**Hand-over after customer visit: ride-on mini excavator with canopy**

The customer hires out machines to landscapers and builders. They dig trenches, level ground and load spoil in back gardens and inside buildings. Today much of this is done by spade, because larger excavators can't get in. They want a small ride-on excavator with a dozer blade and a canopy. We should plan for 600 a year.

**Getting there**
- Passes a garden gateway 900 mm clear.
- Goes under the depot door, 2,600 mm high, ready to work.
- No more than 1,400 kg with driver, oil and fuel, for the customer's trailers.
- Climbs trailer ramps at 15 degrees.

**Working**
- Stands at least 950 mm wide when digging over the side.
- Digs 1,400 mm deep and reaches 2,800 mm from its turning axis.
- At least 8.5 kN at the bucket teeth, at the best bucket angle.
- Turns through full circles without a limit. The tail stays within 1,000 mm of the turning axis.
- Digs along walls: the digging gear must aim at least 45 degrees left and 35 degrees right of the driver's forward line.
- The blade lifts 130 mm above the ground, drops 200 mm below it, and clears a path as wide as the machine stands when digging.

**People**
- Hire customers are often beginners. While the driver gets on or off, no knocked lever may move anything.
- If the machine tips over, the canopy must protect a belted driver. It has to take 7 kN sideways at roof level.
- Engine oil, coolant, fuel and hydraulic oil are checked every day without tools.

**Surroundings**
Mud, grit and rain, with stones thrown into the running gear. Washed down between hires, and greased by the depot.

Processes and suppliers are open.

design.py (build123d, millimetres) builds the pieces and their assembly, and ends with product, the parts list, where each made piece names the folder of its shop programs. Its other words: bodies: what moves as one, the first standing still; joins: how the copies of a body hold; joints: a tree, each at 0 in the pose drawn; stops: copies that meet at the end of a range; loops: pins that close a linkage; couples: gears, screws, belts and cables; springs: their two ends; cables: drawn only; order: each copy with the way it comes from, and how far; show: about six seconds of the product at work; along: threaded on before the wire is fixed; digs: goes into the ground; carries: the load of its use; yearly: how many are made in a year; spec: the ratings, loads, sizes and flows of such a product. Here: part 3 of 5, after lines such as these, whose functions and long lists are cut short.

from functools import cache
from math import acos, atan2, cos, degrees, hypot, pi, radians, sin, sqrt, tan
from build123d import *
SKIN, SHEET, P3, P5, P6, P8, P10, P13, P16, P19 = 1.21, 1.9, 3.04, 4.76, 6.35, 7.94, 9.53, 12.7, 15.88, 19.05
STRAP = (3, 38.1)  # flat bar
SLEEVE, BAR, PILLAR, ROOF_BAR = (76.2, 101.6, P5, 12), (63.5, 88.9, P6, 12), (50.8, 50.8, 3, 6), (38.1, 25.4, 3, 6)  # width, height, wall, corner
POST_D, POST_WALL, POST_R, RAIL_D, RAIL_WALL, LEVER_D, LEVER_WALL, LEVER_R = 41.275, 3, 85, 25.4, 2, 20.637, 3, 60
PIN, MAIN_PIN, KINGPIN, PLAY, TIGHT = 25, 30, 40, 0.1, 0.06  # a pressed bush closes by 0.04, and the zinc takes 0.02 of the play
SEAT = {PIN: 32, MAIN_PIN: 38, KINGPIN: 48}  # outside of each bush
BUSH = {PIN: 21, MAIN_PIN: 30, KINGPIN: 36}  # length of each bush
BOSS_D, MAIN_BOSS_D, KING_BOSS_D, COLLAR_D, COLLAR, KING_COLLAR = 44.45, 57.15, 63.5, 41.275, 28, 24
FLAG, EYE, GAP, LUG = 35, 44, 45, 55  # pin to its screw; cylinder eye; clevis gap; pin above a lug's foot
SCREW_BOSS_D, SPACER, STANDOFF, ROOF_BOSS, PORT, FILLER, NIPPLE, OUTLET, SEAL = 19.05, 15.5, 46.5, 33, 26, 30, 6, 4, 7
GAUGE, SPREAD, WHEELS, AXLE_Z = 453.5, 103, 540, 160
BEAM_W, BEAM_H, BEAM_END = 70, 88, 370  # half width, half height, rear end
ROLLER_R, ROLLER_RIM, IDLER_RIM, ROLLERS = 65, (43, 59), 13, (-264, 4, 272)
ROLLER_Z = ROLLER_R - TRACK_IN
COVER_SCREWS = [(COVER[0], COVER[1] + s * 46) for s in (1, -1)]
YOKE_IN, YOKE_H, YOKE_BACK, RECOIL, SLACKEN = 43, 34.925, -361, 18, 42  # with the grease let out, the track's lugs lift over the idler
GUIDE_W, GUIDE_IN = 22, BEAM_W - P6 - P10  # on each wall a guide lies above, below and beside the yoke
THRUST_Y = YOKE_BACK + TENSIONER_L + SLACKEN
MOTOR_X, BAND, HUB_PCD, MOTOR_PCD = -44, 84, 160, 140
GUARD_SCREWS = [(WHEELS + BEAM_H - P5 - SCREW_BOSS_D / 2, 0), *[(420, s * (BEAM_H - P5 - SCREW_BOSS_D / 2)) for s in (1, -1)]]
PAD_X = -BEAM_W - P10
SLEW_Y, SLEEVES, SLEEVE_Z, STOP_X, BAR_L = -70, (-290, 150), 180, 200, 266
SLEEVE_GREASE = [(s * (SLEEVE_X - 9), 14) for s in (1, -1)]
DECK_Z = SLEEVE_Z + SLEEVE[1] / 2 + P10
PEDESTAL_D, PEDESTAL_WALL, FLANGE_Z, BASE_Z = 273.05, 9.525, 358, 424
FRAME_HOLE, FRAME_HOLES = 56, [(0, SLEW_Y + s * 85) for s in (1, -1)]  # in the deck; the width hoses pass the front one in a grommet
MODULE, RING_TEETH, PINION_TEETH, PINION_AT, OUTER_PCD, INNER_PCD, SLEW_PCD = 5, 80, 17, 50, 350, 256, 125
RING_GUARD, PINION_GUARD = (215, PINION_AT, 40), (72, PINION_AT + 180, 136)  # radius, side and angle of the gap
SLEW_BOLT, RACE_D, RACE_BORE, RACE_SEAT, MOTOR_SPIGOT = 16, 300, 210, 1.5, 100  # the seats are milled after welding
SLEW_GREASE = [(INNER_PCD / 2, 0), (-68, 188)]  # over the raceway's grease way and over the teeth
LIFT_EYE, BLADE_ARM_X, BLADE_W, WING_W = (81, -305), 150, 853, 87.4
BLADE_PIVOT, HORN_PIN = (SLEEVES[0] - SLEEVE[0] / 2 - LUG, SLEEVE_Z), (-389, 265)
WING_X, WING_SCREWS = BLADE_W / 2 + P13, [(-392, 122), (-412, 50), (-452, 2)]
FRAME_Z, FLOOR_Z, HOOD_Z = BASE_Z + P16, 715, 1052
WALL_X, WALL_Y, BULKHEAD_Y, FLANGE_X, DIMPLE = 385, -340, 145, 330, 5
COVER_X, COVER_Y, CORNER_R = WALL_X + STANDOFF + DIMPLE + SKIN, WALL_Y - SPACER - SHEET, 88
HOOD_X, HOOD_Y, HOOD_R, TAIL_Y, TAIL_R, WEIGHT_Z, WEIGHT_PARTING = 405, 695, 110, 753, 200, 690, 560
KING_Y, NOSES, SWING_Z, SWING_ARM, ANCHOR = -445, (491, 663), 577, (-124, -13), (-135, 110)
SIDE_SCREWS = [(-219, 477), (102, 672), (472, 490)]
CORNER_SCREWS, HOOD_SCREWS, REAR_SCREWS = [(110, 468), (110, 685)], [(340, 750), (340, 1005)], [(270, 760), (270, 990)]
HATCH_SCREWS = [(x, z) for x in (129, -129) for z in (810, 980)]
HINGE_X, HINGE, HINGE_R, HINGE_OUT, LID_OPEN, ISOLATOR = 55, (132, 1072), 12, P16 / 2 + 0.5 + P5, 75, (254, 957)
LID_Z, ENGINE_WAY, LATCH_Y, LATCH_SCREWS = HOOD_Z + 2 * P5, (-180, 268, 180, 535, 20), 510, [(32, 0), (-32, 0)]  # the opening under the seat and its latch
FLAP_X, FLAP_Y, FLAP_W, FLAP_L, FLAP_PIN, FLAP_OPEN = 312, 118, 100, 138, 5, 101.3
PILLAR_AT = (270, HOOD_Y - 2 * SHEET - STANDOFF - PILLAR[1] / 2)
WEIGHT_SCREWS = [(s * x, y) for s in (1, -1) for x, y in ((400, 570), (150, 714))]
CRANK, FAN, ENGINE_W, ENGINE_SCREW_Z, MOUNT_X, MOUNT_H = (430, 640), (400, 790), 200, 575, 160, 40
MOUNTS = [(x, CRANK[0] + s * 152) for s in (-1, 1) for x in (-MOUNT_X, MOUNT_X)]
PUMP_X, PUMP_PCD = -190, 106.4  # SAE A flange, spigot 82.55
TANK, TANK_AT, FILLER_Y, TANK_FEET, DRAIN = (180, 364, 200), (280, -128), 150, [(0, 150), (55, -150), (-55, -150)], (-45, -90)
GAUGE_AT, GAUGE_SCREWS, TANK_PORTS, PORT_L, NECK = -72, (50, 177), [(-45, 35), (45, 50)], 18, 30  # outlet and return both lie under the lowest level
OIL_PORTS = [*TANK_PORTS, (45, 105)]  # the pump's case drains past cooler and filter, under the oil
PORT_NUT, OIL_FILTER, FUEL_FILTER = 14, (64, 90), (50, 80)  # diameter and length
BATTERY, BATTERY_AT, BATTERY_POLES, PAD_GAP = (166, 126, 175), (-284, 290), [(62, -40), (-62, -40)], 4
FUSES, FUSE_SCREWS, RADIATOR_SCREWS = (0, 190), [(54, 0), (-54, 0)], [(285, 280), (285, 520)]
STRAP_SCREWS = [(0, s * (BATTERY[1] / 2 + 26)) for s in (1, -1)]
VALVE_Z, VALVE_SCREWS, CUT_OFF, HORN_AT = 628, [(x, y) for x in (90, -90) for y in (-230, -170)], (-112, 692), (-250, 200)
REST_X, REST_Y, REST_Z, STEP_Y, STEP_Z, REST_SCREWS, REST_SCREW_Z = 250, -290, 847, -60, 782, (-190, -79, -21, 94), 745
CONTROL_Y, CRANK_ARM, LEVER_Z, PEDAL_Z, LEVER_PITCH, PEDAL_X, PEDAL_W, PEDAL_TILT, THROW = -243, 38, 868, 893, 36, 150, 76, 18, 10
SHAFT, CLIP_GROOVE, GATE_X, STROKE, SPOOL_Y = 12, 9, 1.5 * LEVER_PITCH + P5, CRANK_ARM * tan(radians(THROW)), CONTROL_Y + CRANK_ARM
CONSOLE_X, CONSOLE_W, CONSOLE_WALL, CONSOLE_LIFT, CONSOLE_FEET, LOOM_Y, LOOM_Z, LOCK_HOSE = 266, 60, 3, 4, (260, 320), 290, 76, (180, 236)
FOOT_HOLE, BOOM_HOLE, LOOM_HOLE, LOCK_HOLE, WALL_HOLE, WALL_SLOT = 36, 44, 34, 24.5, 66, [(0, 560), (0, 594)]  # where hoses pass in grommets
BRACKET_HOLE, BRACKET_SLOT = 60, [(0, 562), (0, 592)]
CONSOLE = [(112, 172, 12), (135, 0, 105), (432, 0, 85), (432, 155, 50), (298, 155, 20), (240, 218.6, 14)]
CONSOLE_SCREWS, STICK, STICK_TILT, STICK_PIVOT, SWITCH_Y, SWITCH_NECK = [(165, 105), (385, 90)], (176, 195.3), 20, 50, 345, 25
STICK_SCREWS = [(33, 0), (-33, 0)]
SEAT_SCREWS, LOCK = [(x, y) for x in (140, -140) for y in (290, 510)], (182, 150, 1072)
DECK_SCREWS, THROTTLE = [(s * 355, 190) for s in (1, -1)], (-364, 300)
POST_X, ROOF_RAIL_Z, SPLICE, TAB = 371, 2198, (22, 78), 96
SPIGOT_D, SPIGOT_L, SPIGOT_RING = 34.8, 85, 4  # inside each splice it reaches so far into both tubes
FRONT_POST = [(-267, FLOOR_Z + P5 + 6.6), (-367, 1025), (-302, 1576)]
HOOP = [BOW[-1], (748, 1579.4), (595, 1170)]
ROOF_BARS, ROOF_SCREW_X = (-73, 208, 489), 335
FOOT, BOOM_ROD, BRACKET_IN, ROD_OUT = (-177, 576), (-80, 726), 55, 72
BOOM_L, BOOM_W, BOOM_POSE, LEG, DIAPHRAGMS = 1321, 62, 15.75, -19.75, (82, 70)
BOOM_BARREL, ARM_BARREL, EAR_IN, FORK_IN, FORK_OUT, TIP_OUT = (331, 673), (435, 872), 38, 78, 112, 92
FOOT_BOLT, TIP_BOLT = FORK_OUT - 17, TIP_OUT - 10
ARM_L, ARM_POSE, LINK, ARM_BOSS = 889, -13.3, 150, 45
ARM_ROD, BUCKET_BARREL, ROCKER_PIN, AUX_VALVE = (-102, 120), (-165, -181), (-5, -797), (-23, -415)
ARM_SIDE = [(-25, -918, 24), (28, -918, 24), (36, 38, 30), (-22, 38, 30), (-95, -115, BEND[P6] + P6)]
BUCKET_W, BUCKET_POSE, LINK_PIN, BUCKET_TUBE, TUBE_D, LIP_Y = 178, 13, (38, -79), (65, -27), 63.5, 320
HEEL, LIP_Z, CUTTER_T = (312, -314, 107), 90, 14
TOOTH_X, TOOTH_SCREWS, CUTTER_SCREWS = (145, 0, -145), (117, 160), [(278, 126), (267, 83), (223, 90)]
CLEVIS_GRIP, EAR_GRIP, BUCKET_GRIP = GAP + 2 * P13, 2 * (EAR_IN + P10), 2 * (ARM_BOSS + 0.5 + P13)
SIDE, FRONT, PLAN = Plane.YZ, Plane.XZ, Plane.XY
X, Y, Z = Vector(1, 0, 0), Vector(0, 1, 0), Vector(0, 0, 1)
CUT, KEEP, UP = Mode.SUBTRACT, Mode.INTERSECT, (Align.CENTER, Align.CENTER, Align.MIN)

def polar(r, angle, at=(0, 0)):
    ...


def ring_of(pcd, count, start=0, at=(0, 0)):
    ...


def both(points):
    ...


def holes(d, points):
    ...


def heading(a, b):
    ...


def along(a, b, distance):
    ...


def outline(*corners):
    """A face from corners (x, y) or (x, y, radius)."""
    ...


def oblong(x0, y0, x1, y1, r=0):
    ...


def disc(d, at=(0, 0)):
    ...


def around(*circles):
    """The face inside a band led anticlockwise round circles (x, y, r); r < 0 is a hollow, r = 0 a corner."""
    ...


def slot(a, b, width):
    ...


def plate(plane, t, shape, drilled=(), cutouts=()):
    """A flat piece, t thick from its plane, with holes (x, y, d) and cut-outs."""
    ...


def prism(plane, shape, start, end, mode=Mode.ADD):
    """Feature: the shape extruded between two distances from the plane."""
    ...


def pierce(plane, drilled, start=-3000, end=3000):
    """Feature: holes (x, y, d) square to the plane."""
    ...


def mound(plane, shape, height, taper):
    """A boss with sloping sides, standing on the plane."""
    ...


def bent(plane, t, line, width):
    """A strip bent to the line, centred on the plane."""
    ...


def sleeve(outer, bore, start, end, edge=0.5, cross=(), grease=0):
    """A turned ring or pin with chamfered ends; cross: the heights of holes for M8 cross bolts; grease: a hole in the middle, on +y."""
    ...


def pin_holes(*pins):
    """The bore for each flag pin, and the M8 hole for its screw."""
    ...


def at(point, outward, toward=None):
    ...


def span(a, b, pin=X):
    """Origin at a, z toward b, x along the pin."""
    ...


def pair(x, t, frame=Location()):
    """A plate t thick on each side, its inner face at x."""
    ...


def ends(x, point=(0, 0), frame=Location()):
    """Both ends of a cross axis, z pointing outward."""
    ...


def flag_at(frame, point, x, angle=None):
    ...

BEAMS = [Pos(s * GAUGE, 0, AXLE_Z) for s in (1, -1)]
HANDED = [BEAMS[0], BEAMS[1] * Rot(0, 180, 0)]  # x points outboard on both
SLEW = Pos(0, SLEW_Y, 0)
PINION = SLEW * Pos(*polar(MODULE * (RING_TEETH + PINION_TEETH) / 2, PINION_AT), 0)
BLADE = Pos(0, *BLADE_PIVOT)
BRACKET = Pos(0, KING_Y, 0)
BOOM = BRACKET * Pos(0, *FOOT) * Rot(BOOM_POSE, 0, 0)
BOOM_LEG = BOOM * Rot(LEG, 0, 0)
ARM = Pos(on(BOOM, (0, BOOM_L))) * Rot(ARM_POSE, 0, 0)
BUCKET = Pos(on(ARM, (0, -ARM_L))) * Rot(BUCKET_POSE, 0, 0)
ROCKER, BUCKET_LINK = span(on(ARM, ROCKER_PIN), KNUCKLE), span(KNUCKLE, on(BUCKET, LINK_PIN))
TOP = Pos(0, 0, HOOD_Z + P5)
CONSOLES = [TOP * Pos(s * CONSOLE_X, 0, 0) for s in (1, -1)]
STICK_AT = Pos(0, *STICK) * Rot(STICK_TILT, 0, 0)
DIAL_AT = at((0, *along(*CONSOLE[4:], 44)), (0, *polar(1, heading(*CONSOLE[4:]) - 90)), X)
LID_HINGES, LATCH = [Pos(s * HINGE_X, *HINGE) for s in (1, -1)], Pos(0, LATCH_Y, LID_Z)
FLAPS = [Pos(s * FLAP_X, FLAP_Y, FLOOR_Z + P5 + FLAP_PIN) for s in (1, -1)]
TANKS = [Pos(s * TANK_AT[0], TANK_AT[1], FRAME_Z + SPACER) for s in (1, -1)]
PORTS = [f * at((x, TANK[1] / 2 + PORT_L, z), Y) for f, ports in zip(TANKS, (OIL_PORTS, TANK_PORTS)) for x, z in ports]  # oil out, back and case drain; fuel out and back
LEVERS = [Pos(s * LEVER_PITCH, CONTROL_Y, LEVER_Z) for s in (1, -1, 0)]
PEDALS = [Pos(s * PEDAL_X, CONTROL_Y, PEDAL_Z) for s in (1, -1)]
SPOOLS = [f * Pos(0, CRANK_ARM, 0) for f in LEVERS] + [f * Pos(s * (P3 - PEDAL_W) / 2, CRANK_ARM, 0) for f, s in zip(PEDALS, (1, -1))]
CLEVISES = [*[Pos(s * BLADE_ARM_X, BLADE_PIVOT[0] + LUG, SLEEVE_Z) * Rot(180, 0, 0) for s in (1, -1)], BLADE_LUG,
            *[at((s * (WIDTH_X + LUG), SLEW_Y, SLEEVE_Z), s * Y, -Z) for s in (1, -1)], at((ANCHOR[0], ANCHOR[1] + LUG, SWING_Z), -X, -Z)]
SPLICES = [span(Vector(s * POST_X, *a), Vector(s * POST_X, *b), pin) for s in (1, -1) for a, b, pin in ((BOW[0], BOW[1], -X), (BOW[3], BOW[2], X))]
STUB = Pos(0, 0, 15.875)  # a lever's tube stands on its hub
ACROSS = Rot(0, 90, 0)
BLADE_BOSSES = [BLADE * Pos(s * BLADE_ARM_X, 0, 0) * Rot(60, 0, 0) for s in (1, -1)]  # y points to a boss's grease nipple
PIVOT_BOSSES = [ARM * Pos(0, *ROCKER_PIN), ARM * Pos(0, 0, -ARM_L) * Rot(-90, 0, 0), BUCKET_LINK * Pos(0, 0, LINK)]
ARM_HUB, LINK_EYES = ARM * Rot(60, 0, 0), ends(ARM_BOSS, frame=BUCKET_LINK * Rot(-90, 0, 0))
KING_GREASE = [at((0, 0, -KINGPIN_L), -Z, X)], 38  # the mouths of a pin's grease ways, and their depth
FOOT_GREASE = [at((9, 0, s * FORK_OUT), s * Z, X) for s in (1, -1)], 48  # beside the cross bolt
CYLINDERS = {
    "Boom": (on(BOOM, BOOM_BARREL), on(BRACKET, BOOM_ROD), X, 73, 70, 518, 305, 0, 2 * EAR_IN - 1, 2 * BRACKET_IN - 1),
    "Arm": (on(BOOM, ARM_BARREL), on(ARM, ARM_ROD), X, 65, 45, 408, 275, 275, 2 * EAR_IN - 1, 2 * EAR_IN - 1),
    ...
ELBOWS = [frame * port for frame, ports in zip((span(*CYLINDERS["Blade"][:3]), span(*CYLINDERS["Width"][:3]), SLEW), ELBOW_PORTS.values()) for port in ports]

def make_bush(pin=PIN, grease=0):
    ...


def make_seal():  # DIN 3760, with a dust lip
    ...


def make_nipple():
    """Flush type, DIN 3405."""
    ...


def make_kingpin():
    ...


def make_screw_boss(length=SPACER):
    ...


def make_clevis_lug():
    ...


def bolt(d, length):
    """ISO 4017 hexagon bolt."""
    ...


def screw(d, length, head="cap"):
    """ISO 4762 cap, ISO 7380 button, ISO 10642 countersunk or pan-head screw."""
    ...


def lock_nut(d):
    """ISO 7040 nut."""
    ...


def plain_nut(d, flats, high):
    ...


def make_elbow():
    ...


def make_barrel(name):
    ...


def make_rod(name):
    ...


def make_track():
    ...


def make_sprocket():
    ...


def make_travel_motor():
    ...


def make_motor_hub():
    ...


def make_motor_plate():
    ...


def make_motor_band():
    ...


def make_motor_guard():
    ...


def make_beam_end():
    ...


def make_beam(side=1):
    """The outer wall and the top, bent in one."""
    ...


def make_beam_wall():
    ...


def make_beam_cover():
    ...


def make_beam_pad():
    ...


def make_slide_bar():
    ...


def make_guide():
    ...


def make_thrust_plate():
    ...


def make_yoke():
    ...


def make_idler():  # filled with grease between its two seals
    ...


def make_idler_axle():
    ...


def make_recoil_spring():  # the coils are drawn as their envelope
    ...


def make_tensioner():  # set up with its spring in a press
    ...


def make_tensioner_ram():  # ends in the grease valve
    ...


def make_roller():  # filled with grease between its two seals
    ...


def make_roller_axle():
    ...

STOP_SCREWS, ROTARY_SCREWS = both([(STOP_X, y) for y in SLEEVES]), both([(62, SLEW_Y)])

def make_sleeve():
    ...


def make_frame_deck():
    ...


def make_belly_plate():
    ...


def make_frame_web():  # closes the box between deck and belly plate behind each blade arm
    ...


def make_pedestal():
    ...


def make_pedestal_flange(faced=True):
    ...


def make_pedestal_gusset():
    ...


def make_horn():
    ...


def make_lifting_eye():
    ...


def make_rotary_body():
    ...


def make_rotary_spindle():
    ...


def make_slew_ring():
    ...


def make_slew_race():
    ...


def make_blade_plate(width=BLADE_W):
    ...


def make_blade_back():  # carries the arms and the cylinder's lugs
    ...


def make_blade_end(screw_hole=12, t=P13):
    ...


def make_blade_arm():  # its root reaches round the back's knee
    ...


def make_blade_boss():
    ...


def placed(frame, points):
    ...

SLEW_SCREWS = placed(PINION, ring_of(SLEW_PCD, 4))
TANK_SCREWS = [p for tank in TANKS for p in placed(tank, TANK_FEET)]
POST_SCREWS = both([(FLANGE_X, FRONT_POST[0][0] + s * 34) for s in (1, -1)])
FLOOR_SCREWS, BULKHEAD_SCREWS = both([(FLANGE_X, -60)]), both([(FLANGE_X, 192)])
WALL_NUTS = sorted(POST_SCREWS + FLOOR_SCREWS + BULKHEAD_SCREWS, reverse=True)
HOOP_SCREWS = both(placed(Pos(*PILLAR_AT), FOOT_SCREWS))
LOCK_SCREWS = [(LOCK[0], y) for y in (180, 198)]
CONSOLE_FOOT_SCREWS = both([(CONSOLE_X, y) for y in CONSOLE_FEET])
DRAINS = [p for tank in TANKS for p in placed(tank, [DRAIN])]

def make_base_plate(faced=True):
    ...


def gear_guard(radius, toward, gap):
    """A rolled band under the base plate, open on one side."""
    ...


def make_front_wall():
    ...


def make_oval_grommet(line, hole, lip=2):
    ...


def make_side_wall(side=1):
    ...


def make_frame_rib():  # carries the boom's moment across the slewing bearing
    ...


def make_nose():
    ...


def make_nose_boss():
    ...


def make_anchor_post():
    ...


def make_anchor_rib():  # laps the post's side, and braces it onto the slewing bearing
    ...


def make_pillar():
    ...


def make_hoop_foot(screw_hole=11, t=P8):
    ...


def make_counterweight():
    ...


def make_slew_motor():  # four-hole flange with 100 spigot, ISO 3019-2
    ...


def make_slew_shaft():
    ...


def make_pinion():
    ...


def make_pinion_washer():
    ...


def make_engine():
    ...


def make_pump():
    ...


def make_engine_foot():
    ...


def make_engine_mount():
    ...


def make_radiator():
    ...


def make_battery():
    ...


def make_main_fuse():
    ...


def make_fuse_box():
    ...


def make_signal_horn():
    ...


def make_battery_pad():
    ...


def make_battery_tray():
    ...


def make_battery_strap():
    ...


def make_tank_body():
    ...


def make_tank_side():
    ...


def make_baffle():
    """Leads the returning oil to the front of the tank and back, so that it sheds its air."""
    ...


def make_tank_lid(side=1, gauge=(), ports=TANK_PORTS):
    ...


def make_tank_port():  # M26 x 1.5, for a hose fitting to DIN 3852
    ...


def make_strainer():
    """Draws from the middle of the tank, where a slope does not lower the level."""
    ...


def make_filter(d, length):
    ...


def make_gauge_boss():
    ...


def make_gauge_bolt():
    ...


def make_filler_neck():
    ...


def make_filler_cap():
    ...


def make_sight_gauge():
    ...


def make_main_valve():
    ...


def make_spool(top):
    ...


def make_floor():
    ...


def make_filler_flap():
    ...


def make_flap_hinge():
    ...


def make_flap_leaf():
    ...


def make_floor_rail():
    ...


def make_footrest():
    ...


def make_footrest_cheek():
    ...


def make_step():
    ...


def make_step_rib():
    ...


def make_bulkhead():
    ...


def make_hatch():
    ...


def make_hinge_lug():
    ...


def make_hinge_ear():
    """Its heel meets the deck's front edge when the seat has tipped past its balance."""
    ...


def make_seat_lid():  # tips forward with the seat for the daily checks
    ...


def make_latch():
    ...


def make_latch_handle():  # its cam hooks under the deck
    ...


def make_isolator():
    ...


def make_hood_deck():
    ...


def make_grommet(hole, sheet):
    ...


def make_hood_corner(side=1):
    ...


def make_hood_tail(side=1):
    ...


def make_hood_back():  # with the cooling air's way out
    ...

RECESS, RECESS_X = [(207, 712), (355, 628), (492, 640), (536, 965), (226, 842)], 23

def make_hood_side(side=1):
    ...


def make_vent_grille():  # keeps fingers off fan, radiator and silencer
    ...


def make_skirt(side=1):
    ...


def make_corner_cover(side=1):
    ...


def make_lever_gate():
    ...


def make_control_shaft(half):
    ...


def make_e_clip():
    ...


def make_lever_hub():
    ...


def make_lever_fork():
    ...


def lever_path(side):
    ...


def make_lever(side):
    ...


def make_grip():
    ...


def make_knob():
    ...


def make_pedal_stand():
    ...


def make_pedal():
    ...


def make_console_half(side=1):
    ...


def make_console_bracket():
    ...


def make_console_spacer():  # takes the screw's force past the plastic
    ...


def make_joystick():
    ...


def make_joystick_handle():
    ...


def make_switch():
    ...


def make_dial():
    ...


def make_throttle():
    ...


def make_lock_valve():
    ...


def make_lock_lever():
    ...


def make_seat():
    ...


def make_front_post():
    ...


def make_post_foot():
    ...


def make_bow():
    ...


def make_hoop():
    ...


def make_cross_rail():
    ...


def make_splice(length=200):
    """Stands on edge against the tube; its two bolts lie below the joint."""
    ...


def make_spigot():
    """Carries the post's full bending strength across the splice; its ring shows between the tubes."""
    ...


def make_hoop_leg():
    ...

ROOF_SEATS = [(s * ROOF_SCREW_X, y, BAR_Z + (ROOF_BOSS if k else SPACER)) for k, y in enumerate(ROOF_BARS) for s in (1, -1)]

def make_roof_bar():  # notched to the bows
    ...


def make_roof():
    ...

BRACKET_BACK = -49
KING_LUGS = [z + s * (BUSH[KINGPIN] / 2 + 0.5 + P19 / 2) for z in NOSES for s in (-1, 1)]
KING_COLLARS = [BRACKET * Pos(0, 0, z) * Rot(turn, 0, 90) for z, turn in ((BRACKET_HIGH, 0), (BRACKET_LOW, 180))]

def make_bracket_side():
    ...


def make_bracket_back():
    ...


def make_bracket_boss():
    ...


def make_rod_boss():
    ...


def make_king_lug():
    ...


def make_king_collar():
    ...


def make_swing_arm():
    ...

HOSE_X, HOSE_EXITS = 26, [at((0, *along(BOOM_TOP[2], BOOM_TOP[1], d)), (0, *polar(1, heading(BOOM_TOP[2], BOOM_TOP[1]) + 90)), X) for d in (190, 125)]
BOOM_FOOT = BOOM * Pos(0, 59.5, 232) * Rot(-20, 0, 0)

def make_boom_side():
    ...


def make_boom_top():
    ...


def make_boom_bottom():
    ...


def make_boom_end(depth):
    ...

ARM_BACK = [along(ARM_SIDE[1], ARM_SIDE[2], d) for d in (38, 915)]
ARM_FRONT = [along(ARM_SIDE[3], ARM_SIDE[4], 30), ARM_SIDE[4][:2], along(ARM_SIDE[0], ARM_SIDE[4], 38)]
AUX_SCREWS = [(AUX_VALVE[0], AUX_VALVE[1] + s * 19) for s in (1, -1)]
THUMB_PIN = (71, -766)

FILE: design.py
def make_arm_side():
    return plate(SIDE, P5, outline(*ARM_SIDE), [(0, 0, MAIN_BOSS_D + 0.2), *holes(BOSS_D + 0.2, [ROCKER_PIN, (0, -ARM_L)])])


def make_arm_front():
    return bent(SIDE, P6, ARM_FRONT, 2 * (EAR_IN - P5))


def make_arm_back():
    with BuildPart() as back:
        add(bent(SIDE, P6, ARM_BACK, 2 * (EAR_IN - P5)))
        pierce(Plane((0, *ROCKER_PIN), X, (0, *polar(1, heading(*ARM_BACK) - 90))), [(0, 0, 20)], 0, 60)  # for the grease gun
    return back.part

def make_cheek():
    shape = around((*ARM_ROD, 32), (327, -127, 525), (*BUCKET_BARREL, 32), (-152, -254, -38), (-11, -305, 33), (40, -205, 0), (40, -69, 0), (0, 0, 41), (0, 115, -66))
    slots = [around((-100, 10, 31), (-138, -82, 20)), slot((-12, -110), (-48, -212), 40), Pos(-165, -15) * Rot(0, 0, -8) * oblong(-P6 / 2 - 0.2, -21.2, P6 / 2 + 0.2, 21.2)]
    return plate(SIDE, P10, shape, pin_holes(ARM_ROD, BUCKET_BARREL) + [(0, 0, MAIN_BOSS_D + 0.2), (-11, -305, 44), (-165, -132, 17)], slots)


def make_cheek_web():
    half = [(EAR_IN, -80), (EAR_IN, -21), (EAR_IN + P10, -21), (EAR_IN + P10, 21), (EAR_IN, 21), (EAR_IN, 80)]
    return plate(FRONT.offset(-P6 / 2), P6, outline(*half, *both(half)[:5:-1]), [(0, s * 98, 70) for s in (1, -1)])


def make_arm_hub():
    return sleeve(MAIN_BOSS_D, SEAT[MAIN_PIN], 0.5 - BOOM_W, BOOM_W - 0.5, grease=NIPPLE)


def make_pivot_boss():
    return sleeve(BOSS_D, SEAT[PIN], -ARM_BOSS, ARM_BOSS, grease=NIPPLE)


def thumb_lug(pin, low, high):
    root = [(*along(ARM_SIDE[1], ARM_SIDE[2], z - ARM_SIDE[1][1]), 0) for z in (high, low)]
    return plate(SIDE, P10, around((*pin, 28), *root), [(*pin, PIN + 0.5)])


def make_upper_thumb_lug():
    return thumb_lug((68, -274), -305, -205)


def make_lower_thumb_lug():
    return thumb_lug(THUMB_PIN, -810, -690)


def make_hose_boss():
    return sleeve(34.925, 20, 0, 8)


def make_valve_pad():
    y, z = AUX_VALVE
    return plate(SIDE, P10, oblong(y - 25, z - 28, y + 25, z + 28, 3), holes(6, AUX_SCREWS))


def make_shut_off_valve():
    with BuildPart() as valve:
        prism(PLAN, oblong(-27, -24, 27, 24), 0, 42)
        prism(PLAN, disc(20), 42, 46)
        prism(PLAN, outline(*ring_of(16, 6)), 46, 54)
        pierce(PLAN, [(z - AUX_VALVE[1], 0, 6.6) for _, z in AUX_SCREWS])
        pierce(FRONT, [(0, 21, 15)], 12, 24)
    return valve.part


def make_rocker():
    shape = around((0, 0, 27), (-100, LINK / 2, 151), (0, LINK, 27), (-130, LINK / 2, -122))
    return plate(SIDE, P10, shape, holes(PIN, [(0, 0), (0, LINK)]))


def make_link_plate():
    shape = outline((20, 0), (62, LINK / 2, 110), (20, LINK), (-18, LINK), (10, LINK / 2, 130), (-18, 0))
    return plate(SIDE, P13, shape, holes(BOSS_D, [(0, 0), (0, LINK)]))


def make_link_eye():
    return sleeve(BOSS_D, SEAT[PIN], -BUSH[PIN], 0, grease=NIPPLE)


SHELL = [along(BUCKET_TUBE, HEEL, TUBE_D / 2), HEEL, (HEEL[0], LIP_Z)]


def make_bucket_shell():
    return bent(SIDE, P5, SHELL, 2 * BUCKET_W)


def make_bucket_tube():
    return plate(SIDE.offset(-BUCKET_W), 2 * BUCKET_W, disc(TUBE_D, BUCKET_TUBE), [(*BUCKET_TUBE, TUBE_D - 2 * P5)])


def make_bucket_side():
    shape = around((*BUCKET_TUBE, 33), (200, -22, 113), (LIP_Y, LIP_Z, 0), (LIP_Y, 180, 0), (215, 112, 0), (132, 46, 0))
    return plate(SIDE, P6, shape, holes(13.5, CUTTER_SCREWS))


def make_bucket_strip():
    shape = around((*BUCKET_TUBE, 33), (290, 56, 0), (306, 100, 0), (306, 170, 0), (205, 104, 0), (132, 46, 0))
    return plate(SIDE, P6, shape, holes(13.5, CUTTER_SCREWS))


def make_lip():
    """Lies flat: y runs to the cutting edge, and z = 0 is the outer face."""
    with BuildPart() as lip:
        add(plate(PLAN, P13, oblong(-BUCKET_W, LIP_Z, BUCKET_W, 195), [(x, y, 13.5) for x in TOOTH_X for y in TOOTH_SCREWS]))
        prism(SIDE, outline((195, 2), (195, 22), (175, 22)), -200, 200, CUT)
        with Locations(*[(x, y, P13) for x in TOOTH_X for y in TOOTH_SCREWS]):
            CounterSinkHole(13.5 / 2, 13.5, counter_sink_angle=90)
    return lip.part


def tooth_body():
    with BuildPart() as tooth:
        prism(SIDE, outline((0, 98), (18, 100, 4), (24, 205, 10), (3, 289), (0, 290), (-2, 289), (-15, 200, 3), (0, 197, 2)), -30, 30)
        prism(PLAN, outline((22, 0), (21, 30), (-21, 30), (-22, 0), (-21, -30), (21, -30)), 90, 300, KEEP)
    return tooth.part


def make_tooth():
    with BuildPart() as tooth:
        add(tooth_body())
        pierce(FRONT, [(0, z, 12) for z in TOOTH_SCREWS])
    return tooth.part


def side_cutter_body(side):
    with BuildPart() as cutter:
        add(mound(SIDE, outline((190, 99, 12), (211, 58, 15), (286, 58, 15), (315, 168, 8), (292, 228, 5), (211, 184, 8)), CUTTER_T, 8))
        add(mound(Plane((CUTTER_T, 0, 0), Y, -X), outline((281, -210, 6), (294, -168, 6), (222, -126, 6), (228, -182, 6)), 4, 25), mode=CUT)
        fillet(cutter.faces().filter_by(Axis.X).sort_by(Axis.X)[1].edges(), 2)
    return cutter.part if side > 0 else cutter.part.mirror(SIDE)


def make_side_cutter(side=1):
    with BuildPart() as cutter:
        add(side_cutter_body(side))
        with Locations(*[at((side * CUTTER_T, *p), side * X) for p in CUTTER_SCREWS]):
            CounterSinkHole(13.5 / 2, 13.5, counter_sink_angle=90)
    return cutter.part


def make_bucket_ear():
    shape = around((0, 0, 31), (-25, -62, -32), (*LINK_PIN, 28), (128, -106, 0), (100, -40, 0), (60, 0, 0))
    body = outline(SHELL[0], (*SHELL[1][:2], SHELL[1][2] + P5), SHELL[2], BUCKET_TUBE)
    return plate(SIDE, P13, shape, pin_holes((0, 0), LINK_PIN), [body, disc(TUBE_D, BUCKET_TUBE)])


# ---------------------------------------------------------------- assembly

def cylinder(name):
    a, b, pin = CYLINDERS[name][:3]
    return span(a, b, pin) * make_barrel(name), Pos(b - a) * span(a, b, pin) * make_rod(name)


def lever_top(k, side):
    a, b = (Vector(p) for p in lever_path(side)[-2:])
    return LEVERS[k] * STUB * at(b, b - a, Y.cross(b - a).normalized() * (side or 1))


def each(piece, places):
    return [place * piece for place in places]


def level(points, z, outward=Z):
    return [at((*p, z), outward) for p in points]


def facing(points, y, outward=-Y):
    return [at((x, y, z), outward) for x, z in points]


def crosswise(x, points, frames=(Location(),)):
    return [end for frame in frames for p in points for end in ends(x, p, frame)]


NIPPLES = [*[f * at((0, BOSS_D / 2, 0), Y) for f in BLADE_BOSSES + PIVOT_BOSSES], *[f * at((0, BOSS_D / 2, -BUSH[PIN] / 2), Y) for f in LINK_EYES], ARM_HUB * at((0, MAIN_BOSS_D / 2, 0), Y),
           *[f * Pos(0, 0, KING_COLLAR) * KING_GREASE[0][0] for f in KING_COLLARS], *[BOOM_LEG * ACROSS * mouth for mouth in FOOT_GREASE[0]],
           *[Pos(x, y + dy, DECK_Z - P10) for y in SLEEVES for x, dy in SLEEVE_GREASE], *level(placed(SLEW, SLEW_GREASE), FRAME_Z)]
BATTERY_BASE, FUSE_BOX, SIGNAL_HORN = Pos(*BATTERY_AT, FRAME_Z + P3), Pos(*FUSES, FLOOR_Z + P6), Pos(*HORN_AT, FLOOR_Z + P6)

if __name__ == "__main__":
    clevis, lug_out = CLEVIS_GRIP / 2, ARM_BOSS + 0.5
    drives = [f * Pos(0, WHEELS, 0) for f in HANDED]
    idlers = [f * Pos(0, -WHEELS, 0) for f in BEAMS]
    rollers = [f * Pos(0, y, ROLLER_Z) for f in BEAMS for y in ROLLERS]
    hub_ends = crosswise(BEAM_W - P6 - 1, [(0, 0)], rollers) + crosswise(YOKE_IN - 1, [(0, 0)], idlers)
    guides = [place for flat, edge in ((BEAM_W - P6 - GUIDE_W, GUIDE_IN), (P6 - BEAM_W, P6 - BEAM_W))
              for place in (Pos(flat, 0, YOKE_H + 0.3), Pos(flat, 0, -YOKE_H - 0.3 - P10), Pos(edge, 0, GUIDE_W / 2) * ACROSS)]
    guard = MOTOR_X - P13 - BAND
    blade_arms = [BLADE * Pos(s * BLADE_ARM_X, 0, 0) for s in (1, -1)]
    clevis_pins = [*[flag_at(f, (LUG, 0), clevis, 180) for f in CLEVISES], flag_at(Location(), HORN_PIN, clevis, 10),
                   BRACKET * at((*SWING_ARM, SWING_Z + clevis), Z, (*polar(1, -60), 0))]
    ear_pins = [flag_at(f, p, EAR_GRIP / 2) for f, p in ((BOOM, BOOM_BARREL), (BOOM, ARM_BARREL), (ARM, ARM_ROD), (ARM, BUCKET_BARREL))]
    bucket_pins = [flag_at(BUCKET, p, BUCKET_GRIP / 2) for p in ((0, 0), LINK_PIN)]
    flags = clevis_pins + ear_pins + bucket_pins
    tip = BOOM * Pos(0, 0, BOOM_L) * Rot(32, 0, 0)
    rod_pin = ends(ROD_OUT, BOOM_ROD, BRACKET)[0]
    # Each cross bolt: the middle of its hole, and the diameter that it goes through
    crosses = [*[(f * Pos(0, 0, KING_COLLAR / 2), KING_BOSS_D) for f in KING_COLLARS], (ends(FOOT_BOLT, frame=BOOM_LEG)[0], KING_BOSS_D), (ends(TIP_BOLT, frame=tip)[0], MAIN_BOSS_D),
               (rod_pin * Pos(0, 0, -2 * ROD_OUT - 8), MAIN_PIN - PLAY), *[(f, COLLAR_D) for f in crosswise(lug_out + P10 + COLLAR / 2, [(0, 0), (0, LINK)], [ROCKER])]]
    cross_heads = [f * at((0, d / 2, 0), Y, X) for f, d in crosses]
    tank_front = TANKS[0] * Pos(0, -TANK[1] / 2, 0)
    fillers = level(both([(FLAP_X, TANK_AT[1] + FILLER_Y)]), FRAME_Z + SPACER + TANK[2])
    pillars = [Pos(*p) for p in both([PILLAR_AT])]
    floor_top, deck_top = FLOOR_Z + P5, HOOD_Z + P5
    roof_seats = [Pos(p) for p in ROOF_SEATS]
    (boom_barrel, boom_rod), (arm_barrel, arm_rod), (bucket_barrel, bucket_rod), (blade_barrel, blade_rod), (swing_barrel, swing_rod), (width_barrel, width_rod) = map(cylinder, CYLINDERS)

    assembly = Compound(children=[
        make_frame_deck(),  # Frame deck-1
        Pos(*FRAME_HOLES[1], DECK_Z - P10) * make_grommet(FRAME_HOLE, P10),  # Frame grommet-1
        *each(make_sleeve(), [Pos(0, y, SLEEVE_Z) for y in SLEEVES]),  # Sleeve
        *each(make_frame_web(), [Pos(s * BLADE_ARM_X, 0, SLEEVE_Z) for s in (1, -1)]),  # Frame web
        make_belly_plate(),  # Belly plate-1
        SLEW * make_pedestal(),  # Pedestal-1
        SLEW * make_pedestal_flange(),  # Pedestal flange-1
        *each(make_pedestal_gusset(), [SLEW * Rot(0, 0, a) for a in (-30, 30, 150, 210)]),  # Pedestal gusset
        *each(make_horn(), pair(GAP / 2, P13)),  # Horn
        *each(make_lifting_eye(), [Pos(*p, DECK_Z) for p in both([LIFT_EYE])]),  # Lifting eye
        *each(make_clevis_lug(), [p for f in CLEVISES for p in pair(GAP / 2, P13, f)]),  # Clevis lug
        *each(bolt(16, 25), level(STOP_SCREWS, DECK_Z)),  # Stop screw
        SLEW * make_rotary_body(),  # Rotary joint body-1
        SLEW * make_rotary_spindle(),  # Rotary joint spindle-1
        *each(bolt(10, 25), level(ROTARY_SCREWS, DECK_Z + 12)),  # Rotary joint screw
        SLEW * make_slew_ring(),  # Slew ring-1
        SLEW * make_slew_race(),  # Slew race-1
        *each(bolt(SLEW_BOLT, 45), level(ring_of(OUTER_PCD, 6, 0, (0, SLEW_Y)), FLANGE_Z, -Z) + level(ring_of(INNER_PCD, 6, 30, (0, SLEW_Y)), FRAME_Z)),  # Slew bolt

        BEAMS[0] * make_beam(1),  # Left beam-1
        BEAMS[1] * make_beam(-1),  # Right beam-1
        *each(make_beam_wall(), pair(GAUGE - BEAM_W, P6, Pos(0, 0, AXLE_Z))),  # Beam wall
        *each(make_guide(), [f * place for f in HANDED for place in guides]),  # Guide
        *each(make_thrust_plate(), BEAMS),  # Thrust plate
        *each(make_beam_pad(), pair(GAUGE + PAD_X, P10, Pos(0, 0, AXLE_Z))),  # Beam pad
        *each(make_slide_bar(), [Pos(s * (GAUGE + PAD_X), y, SLEEVE_Z) * Rot(0, 0, 90 + s * 90) for s in (1, -1) for y in SLEEVES]),  # Slide bar
        *each(make_beam_end(), HANDED),  # Beam end
        *each(make_motor_plate(), HANDED),  # Motor plate
        *each(make_motor_band(), HANDED),  # Motor band
        *each(make_motor_guard(), HANDED),  # Motor guard
        *each(make_screw_boss(), [f * at((guard, *p), X) for f in HANDED for p in GUARD_SCREWS] + facing(both(CORNER_SCREWS), WALL_Y)
              + [f * Pos(*p, -SPACER) for f in TANKS for p in TANK_FEET] + [f * Pos(0, 0, -SPACER) for f in roof_seats[:2]]),  # Screw boss
        *each(screw(8, 16, "button"), [f * at((guard - P3, *p), -X) for f in HANDED for p in GUARD_SCREWS]),  # Guard screw
        *each(make_travel_motor(), drives),  # Travel motor
        *each(make_motor_hub(), drives),  # Motor hub
        *each(screw(10, 25), [f * at((MOTOR_X - P13, *p), -X) for f in drives for p in ring_of(MOTOR_PCD, 6, 30)]),  # Motor screw
        *each(make_sprocket(), drives),  # Sprocket
        *each(screw(10, 35), [f * at((P19 / 2, *p), X) for f in drives for p in ring_of(HUB_PCD, 9)]),  # Sprocket screw
        *each(make_roller(), [f * ACROSS for f in rollers]),  # Roller
        *each(make_roller_axle(), [f * ACROSS for f in rollers]),  # Roller axle
        *each(bolt(12, 25), crosswise(BEAM_W, [(0, 0)], rollers)),  # Roller screw
        *each(make_idler(), [f * ACROSS for f in idlers]),  # Idler
        *each(make_idler_axle(), [f * ACROSS for f in idlers]),  # Idler axle
        *each(make_bush(), [f * Pos(0, 0, -SEAL) for f in hub_ends] + crosswise(EYE / 2, [(0, 0)], blade_arms) + crosswise(ARM_BOSS, [(0, 0)], PIVOT_BOSSES)),  # Bush
        *each(make_seal(), hub_ends),  # Seal
        *each(make_bush(PIN, OUTLET), LINK_EYES),  # Link bush
        *each(make_nipple(), NIPPLES),  # Nipple
        *each(make_yoke(), BEAMS),  # Yoke
        *each(make_recoil_spring(), [f * at((0, YOKE_BACK, 0), Y) for f in BEAMS]),  # Recoil spring
        *each(make_tensioner(), [f * at((0, YOKE_BACK, 0), Y) for f in BEAMS]),  # Tensioner
        *each(make_tensioner_ram(), [f * at((0, YOKE_BACK, 0), Y) for f in BEAMS]),  # Tensioner ram

        *each(lock_nut(16), [f * at((0, y, 0), outward) for f in BEAMS for y, outward in ((YOKE_BACK - P10, -Y), (THRUST_Y + P13, Y))]),  # Tensioner nut
        *each(make_beam_cover(), pair(GAUGE + BEAM_W, SHEET, Pos(0, 0, AXLE_Z))),  # Beam cover
        *each(screw(6, 8, "button"), crosswise(GAUGE + BEAM_W + SHEET, COVER_SCREWS, [Pos(0, 0, AXLE_Z)])),  # Beam cover screw
        *each(make_track(), BEAMS),  # Track
        width_barrel,  # Width barrel-1
        width_rod,  # Width rod-1

        BLADE * make_blade_plate(),  # Blade plate-1
        BLADE * make_blade_back(),  # Blade back-1
        *each(make_blade_end(), pair(BLADE_W / 2, P13, BLADE)),  # Blade end
        *each(make_blade_arm(), blade_arms),  # Blade arm
        *each(make_blade_boss(), [f * ACROSS for f in BLADE_BOSSES]),  # Blade boss
        *each(make_blade_plate(WING_W), [BLADE * Pos(s * (WING_X + P8 + WING_W / 2), 0, 0) for s in (1, -1)]),  # Wing plate
        *each(make_blade_end(13.5, P8), pair(WING_X, P8, BLADE)),  # Wing root
        *each(make_blade_end(0, P8), pair(WING_X + P8 + WING_W, P8, BLADE)),  # Wing end
        *each(bolt(12, 20), crosswise(WING_X + P8, WING_SCREWS, [BLADE])),  # Wing screw
        blade_barrel,  # Blade barrel-1
        blade_rod,  # Blade rod-1
        *each(make_elbow(), ELBOWS),  # Port elbow

        make_base_plate(),  # Base plate-1
        SLEW * gear_guard(*RING_GUARD),  # Ring guard-1
        PINION * gear_guard(*PINION_GUARD),  # Pinion guard-1
        make_front_wall(),  # Front wall-1
        Pos(0, WALL_Y + P13, 0) * make_oval_grommet(WALL_SLOT, WALL_HOLE),  # Wall grommet-1
        make_side_wall(1),  # Left wall-1
        make_side_wall(-1),  # Right wall-1
        *each(plain_nut(10, 17, 8), level(WALL_NUTS, FLOOR_Z - P6, -Z)),  # Weld nut
        *each(make_frame_rib(), pair(38, P13)),  # Frame rib
        *each(make_nose(), [BRACKET * Pos(0, 0, z) for z in NOSES]),  # Nose
        *each(make_nose_boss(), [BRACKET * Pos(0, 0, z) for z in NOSES]),  # Nose boss
        *each(make_bush(KINGPIN), [BRACKET * Pos(0, 0, z + BUSH[KINGPIN] / 2) for z in NOSES]),  # Kingpin bush
        Pos(ANCHOR[0], ANCHOR[1] + LUG + BAR[0] / 2, FRAME_Z) * make_anchor_post(),  # Anchor post-1
        Pos(ANCHOR[0] + BAR[1] / 2, 0, 0) * make_anchor_rib(),  # Anchor rib-1
        *each(make_pillar(), pillars),  # Pillar
        *each(make_hoop_foot(10, P10), [f * Pos(0, 0, HOOD_Z - P10) for f in pillars]),  # Pillar cap
        *each(make_screw_boss(STANDOFF), crosswise(WALL_X, SIDE_SCREWS) + facing(both(REAR_SCREWS), HOOD_Y - 2 * SHEET)),  # Standoff
        make_counterweight(),  # Counterweight-1
        *each(bolt(12, 35), level(WEIGHT_SCREWS, BASE_Z, -Z)),  # Counterweight bolt
        PINION * make_slew_motor(),  # Slew motor-1
        PINION * Rot(0, 0, PINION_AT) * make_slew_shaft(),  # Slew shaft-1
        PINION * Rot(0, 0, PINION_AT) * make_pinion(),  # Pinion-1
        PINION * Pos(0, 0, 373) * make_pinion_washer(),  # Pinion washer-1
        PINION * at((0, 0, 373), -Z) * bolt(10, 25),  # Pinion screw-1
        *each(bolt(10, 30), level(SLEW_SCREWS, FRAME_Z + 14)),  # Slew motor screw
        make_engine(),  # Engine-1
        *each(make_engine_foot(), [Pos(0, CRANK[0], 0) * Rot(0, 0, a) for a in (180, 0)]),  # Engine foot
        *each(bolt(10, 25), [p for s in (-1, 1) for p in facing(both([(60, ENGINE_SCREW_Z)]), CRANK[0] + s * (ENGINE_W / 2 + P6), s * Y)]),  # Engine screw
        *each(make_engine_mount(), level(MOUNTS, FRAME_Z)),  # Engine mount
        *each(lock_nut(10), level(MOUNTS, FRAME_Z + MOUNT_H + P6)),  # Mount nut
        *each(bolt(10, 30), level(MOUNTS + RADIATOR_SCREWS, BASE_Z, -Z)),  # Base screw
        Pos(PUMP_X, *CRANK) * make_pump(),  # Pump-1
        *each(screw(10, 35), [at((PUMP_X - 14, *p), -X) for p in ring_of(PUMP_PCD, 2, 0, CRANK)]),  # Pump screw
        make_radiator(),  # Radiator-1
        BATTERY_BASE * make_battery_tray(),  # Battery tray-1
        BATTERY_BASE * make_battery(),  # Battery-1
        BATTERY_BASE * Pos(*BATTERY_POLES[0], BATTERY[2]) * make_main_fuse(),  # Main fuse-1
        BATTERY_BASE * make_battery_pad(),  # Battery pad-1
        Pos(*BATTERY_AT, FRAME_Z) * make_battery_strap(),  # Battery strap-1
        *each(bolt(8, 16), level(placed(Pos(*BATTERY_AT), STRAP_SCREWS), FRAME_Z + STRAP[0])),  # Strap screw
        *each(make_tank_body(), TANKS),  # Tank body
        *each(make_tank_side(), TANKS),  # Tank side
        TANKS[0] * make_baffle(),  # Baffle-1
        TANKS[0] * make_tank_lid(1, GAUGE_SCREWS, OIL_PORTS),  # Oil tank lid-1
        TANKS[1] * make_tank_lid(-1),  # Fuel tank lid-1
        *each(make_filler_neck(), fillers),  # Filler neck
        *each(make_tank_port(), [f * Pos(0, 0, -PORT_L) for f in PORTS]),  # Tank port
        PORTS[0] * make_strainer(),  # Suction strainer-1
        PORTS[1] * make_filter(*OIL_FILTER),  # Return filter-1
        PORTS[3] * make_filter(*FUEL_FILTER),  # Fuel filter-1
        *each(make_gauge_boss(), level(DRAINS, FRAME_Z)),  # Drain boss
        *each(bolt(12, 12), level(DRAINS, FRAME_Z, -Z)),  # Drain plug
        *each(make_filler_cap(), [f * Pos(0, 0, NECK) for f in fillers]),  # Filler cap
        *each(make_gauge_boss(), [tank_front * at((GAUGE_AT, P3, z), Y) for z in GAUGE_SCREWS]),  # Gauge boss
        tank_front * make_sight_gauge(),  # Sight gauge-1
        *each(make_gauge_bolt(), [tank_front * at((GAUGE_AT, -12, z), -Y) for z in GAUGE_SCREWS]),  # Gauge bolt
        *each(bolt(8, 30), level(TANK_SCREWS, BASE_Z, -Z)),  # Tank screw
        swing_barrel,  # Swing barrel-1
        swing_rod,  # Swing rod-1

        make_floor(),  # Floor-1
        *each(make_floor_rail(), pair(REST_X - P3 - P8, P8)),  # Floor rail
        *each(make_flap_hinge(), FLAPS),  # Flap hinge
        *each(make_flap_leaf(), FLAPS),  # Flap leaf
        *each(make_filler_flap(), FLAPS),  # Filler flap
        *each(bolt(10, 25), level(FLOOR_SCREWS, floor_top) + level(BULKHEAD_SCREWS, FLOOR_Z + P6)),  # Floor screw
        make_main_valve(),  # Main valve-1
        *each(make_spool(LEVER_Z), SPOOLS[:3]),  # Lever spool
        *each(make_spool(PEDAL_Z), SPOOLS[3:]),  # Pedal spool
        *each(bolt(8, 20), level(VALVE_SCREWS, floor_top)),  # Valve screw
        make_footrest(),  # Footrest-1
        *each(make_footrest_cheek(), pair(REST_X - P3, P3)),  # Footrest cheek
        make_step(),  # Step-1
        make_step_rib(),  # Step rib-1
        *each(screw(8, 12, "button"), crosswise(REST_X, [(y, REST_SCREW_Z) for y in REST_SCREWS])),  # Footrest screw
        make_lever_gate(),  # Lever gate-1
        LEVERS[2] * ACROSS * make_control_shaft(GATE_X),  # Lever shaft-1
        *each(make_lever_hub(), [f * ACROSS for f in LEVERS]),  # Lever hub
        *each(make_lever_fork(), LEVERS),  # Lever fork
        LEVERS[0] * STUB * make_lever(1),  # Left lever-1
        LEVERS[1] * STUB * make_lever(-1),  # Right lever-1
        LEVERS[2] * STUB * make_lever(0),  # Blade lever-1
        *each(make_grip(), [lever_top(0, 1), lever_top(1, -1)]),  # Grip
        lever_top(2, 0) * make_knob(),  # Knob-1
        *each(make_pedal_stand(), [p for f in PEDALS for p in pair(PEDAL_W / 2 - P3 - 0.4 - P5, P5, f)]),  # Pedal stand
        *each(make_pedal(), [f * Rot(-PEDAL_TILT, 0, 0) for f in PEDALS]),  # Pedal
        *each(make_control_shaft(PEDAL_W / 2), [f * ACROSS for f in PEDALS]),  # Pedal shaft
        *each(make_e_clip(), [f * Rot(0, 0, 90 - 90 * s) for frame, x in ((LEVERS[2], GATE_X), *[(p, PEDAL_W / 2) for p in PEDALS], *[(p, HINGE_OUT) for p in LID_HINGES])
                               for f, s in zip(ends(x + 0.12, frame=frame), (1, -1))]),  # Clip

        make_bulkhead(),  # Bulkhead-1
        make_hatch(),  # Hatch-1
        *each(screw(6, 8, "button"), facing(HATCH_SCREWS, BULKHEAD_Y - SHEET)),  # Hatch screw
        *each(make_hinge_lug(), LID_HINGES),  # Hinge lug
        *each(make_hinge_ear(), [p for f in LID_HINGES for p in pair(HINGE_OUT - P5, P5, f)]),  # Hinge ear
        *each(make_control_shaft(HINGE_OUT), [f * ACROSS for f in LID_HINGES]),  # Hinge pin
        TOP * make_seat_lid(),  # Seat lid-1
        LATCH * make_latch(),  # Latch-1
        LATCH * make_latch_handle(),  # Latch handle-1
        *each(screw(8, 12, "button"), [LATCH * Pos(*p, 6) for p in LATCH_SCREWS]),  # Latch screw
        *each(make_isolator(), facing([ISOLATOR], BULKHEAD_Y)),  # Isolator
        *each(plain_nut(24, 32, 6), facing([ISOLATOR], BULKHEAD_Y + P6, Y) + level([THROTTLE], HOOD_Z, -Z)),  # Panel nut
        FUSE_BOX * make_fuse_box(),  # Fuse box-1
        *each(screw(6, 12, "button"), [FUSE_BOX * Pos(*p, 6) for p in FUSE_SCREWS]),  # Fuse box screw
        SIGNAL_HORN * make_signal_horn(),  # Signal horn-1
        SIGNAL_HORN * Pos(0, 0, 3) * screw(8, 12, "button"),  # Signal horn screw-1
        make_hood_back(),  # Hood back-1
        make_hood_tail(1),  # Left hood tail-1
        make_hood_tail(-1),  # Right hood tail-1
        *each(make_vent_grille(), pair(HOOD_X + RECESS_X - P3, P3)),  # Vent grille
        Pos(HOOD_X, 0, 0) * make_hood_side(1),  # Left hood side-1
        Pos(-HOOD_X, 0, 0) * make_hood_side(-1),  # Right hood side-1
        make_hood_corner(1),  # Left hood corner-1
        make_hood_corner(-1),  # Right hood corner-1
        *each(screw(6, 8, "button"), facing(both(HOOD_SCREWS), BULKHEAD_Y - SHEET)),  # Hood screw
        *each(screw(8, 16, "button"), facing(both(REAR_SCREWS), HOOD_Y, Y)),  # Tail screw
        *each(screw(6, 12, "button"), level(DECK_SCREWS, deck_top)),  # Deck screw
        Pos(COVER_X - SKIN, 0, 0) * make_skirt(1),  # Left skirt-1
        Pos(SKIN - COVER_X, 0, 0) * make_skirt(-1),  # Right skirt-1
        make_corner_cover(1),  # Left corner cover-1
        make_corner_cover(-1),  # Right corner cover-1
        *each(screw(8, 16, "button"), crosswise(WALL_X + STANDOFF + SKIN, SIDE_SCREWS) + facing(both(CORNER_SCREWS), COVER_Y)),  # Cover screw
        Pos(0, 0, HOOD_Z) * make_hood_deck(),  # Hood deck-1
        *each(make_grommet(LOOM_HOLE, P5 + CONSOLE_LIFT + P6), level(both([(CONSOLE_X, LOOM_Y)]), HOOD_Z)),  # Loom grommet
        Pos(*LOCK_HOSE, HOOD_Z) * make_grommet(LOCK_HOLE, P5),  # Deck grommet-1
        TOP * make_seat(),  # Seat-1
        *each(bolt(8, 20), level(SEAT_SCREWS, deck_top, -Z)),  # Seat screw
        *each(make_console_spacer(), level(CONSOLE_FOOT_SCREWS, deck_top)),  # Console spacer
        *each(make_console_bracket(), CONSOLES),  # Console bracket
        *each(make_console_half(1), CONSOLES),  # Console shell
        *each(make_console_half(-1), CONSOLES),  # Console lid
        *each(screw(4.2, 16, "pan"), [f * at((CONSOLE_W - 16, *p), -X) for f in CONSOLES for p in CONSOLE_SCREWS]),  # Console screw
        *each(screw(6, 16), level(CONSOLE_FOOT_SCREWS, HOOD_Z, -Z)),  # Console foot screw
        *each(make_joystick(), [f * STICK_AT for f in CONSOLES]),  # Joystick
        *each(make_joystick_handle(), [f * STICK_AT for f in CONSOLES]),  # Joystick handle
        *each(screw(6, 12), [f * STICK_AT * p for f in CONSOLES for p in level(STICK_SCREWS, -11 - P6, -Z)]),  # Joystick screw
        CONSOLES[0] * Pos(0, SWITCH_Y, CONSOLE[3][1]) * make_switch(),  # Key switch-1
        CONSOLES[1] * Pos(0, SWITCH_Y, CONSOLE[3][1]) * make_switch(),  # Speed switch-1

        CONSOLES[0] * DIAL_AT * make_dial(),  # Hour meter-1
        CONSOLES[1] * DIAL_AT * make_dial(),  # Warning gauge-1
        TOP * Pos(*THROTTLE) * make_throttle(),  # Throttle-1
        Pos(LOCK) * make_lock_valve(),  # Lock valve-1
        Pos(LOCK) * make_lock_lever(),  # Lock lever-1
        *each(screw(6, 25), level(LOCK_SCREWS, deck_top + 10)),  # Lock valve screw

        *each(make_front_post(), [Pos(s * POST_X, 0, 0) for s in (1, -1)]),  # Front post
        *each(make_post_foot(), [Pos(0, 0, floor_top), Pos(0, 0, floor_top + P13) * Rot(0, 180, 0)]),  # Post foot
        make_hoop(),  # Hoop-1
        *each(make_hoop_leg(), [Pos(s * PILLAR_AT[0], 0, 0) for s in (1, -1)]),  # Hoop leg
        *each(make_hoop_foot(), [f * Pos(0, 0, deck_top) for f in pillars]),  # Hoop foot
        *each(bolt(10, 35), level(POST_SCREWS, floor_top + P13)),  # Post bolt
        *each(bolt(10, 25), level(HOOP_SCREWS, deck_top + P8)),  # Hoop bolt
        *each(make_cross_rail(), [Pos(0, *along(*FRONT_POST[1:], 240)), Pos(0, *along(*HOOP[:2], 105))]),  # Cross rail
        *each(make_bow(), [Pos(s * POST_X, 0, 0) for s in (1, -1)]),  # Bow
        *each(make_spigot(), [f * Pos(0, 0, -SPIGOT_RING / 2) for f in SPLICES]),  # Spigot
        *each(make_splice(), SPLICES),  # Splice strap
        *each(make_splice(TAB), [f * Pos(-P10, 0, 0) for f in SPLICES]),  # Splice tab
        *each(bolt(10, 35), [f * at((P10, POST_D / 2 + 21, -z), X) for f in SPLICES for z in SPLICE]),  # Splice bolt
        *each(lock_nut(10), [f * at((-P10, POST_D / 2 + 21, -z), -X) for f in SPLICES for z in SPLICE]),  # Splice nut
        *each(make_roof_bar(), [Pos(0, y, ROOF_RAIL_Z) for y in ROOF_BARS]),  # Roof bar
        *each(make_screw_boss(ROOF_BOSS), [f * Pos(0, 0, -ROOF_BOSS) for f in roof_seats[2:]]),  # Roof boss
        make_roof(),  # Roof-1
        *each(screw(8, 12, "button"), [f * Pos(0, 0, SHEET) for f in roof_seats]),  # Roof screw

        BRACKET * make_bracket_back(),  # Bracket back-1
        BRACKET * Pos(0, BRACKET_BACK, 0) * make_oval_grommet(BRACKET_SLOT, BRACKET_HOLE),  # Bracket grommet-1
        *each(make_bracket_side(), pair(BRACKET_IN, P13, BRACKET)),  # Bracket side
        *each(make_bracket_boss(), ends(FORK_IN - 0.5, FOOT, BRACKET)),  # Bracket boss
        *each(make_rod_boss(), ends(0, BOOM_ROD, BRACKET)),  # Rod boss
        *each(make_king_lug(), [BRACKET * Pos(0, 0, z) for z in KING_LUGS]),  # Kingpin lug
        *each(make_king_collar(), KING_COLLARS),  # Kingpin collar
        *each(make_kingpin(), [f * Pos(0, 0, KING_COLLAR) for f in KING_COLLARS]),  # Kingpin
        *each(make_swing_arm(), [BRACKET * Pos(0, 0, SWING_Z + z) for z in (GAP / 2, -clevis)]),  # Swing arm
        *each(make_bush(MAIN_PIN), ends(FORK_IN - 0.5, FOOT, BRACKET) + ends(BOOM_W - 0.5, frame=ARM)),  # Main bush
        *each(make_boom_side(), pair(BOOM_W - P5, P5, BOOM)),  # Boom side
        BOOM * make_boom_top(),  # Boom top-1
        BOOM * make_boom_bottom(),  # Boom bottom-1
        BOOM_FOOT * make_boom_end(DIAPHRAGMS[0]),  # Foot diaphragm-1
        *each(make_grommet(FOOT_HOLE, P6), [BOOM_FOOT * Pos(s * HOSE_X, 0) for s in (1, -1)]),  # Foot grommet
        *each(make_grommet(BOOM_HOLE, P6), [BOOM * f * Pos(-HOSE_X, 0, -P6) for f in HOSE_EXITS]),  # Boom grommet
        BOOM * Pos(0, 75, 1197) * Rot(31.5, 0, 0) * make_boom_end(DIAPHRAGMS[1]),  # Tip diaphragm-1
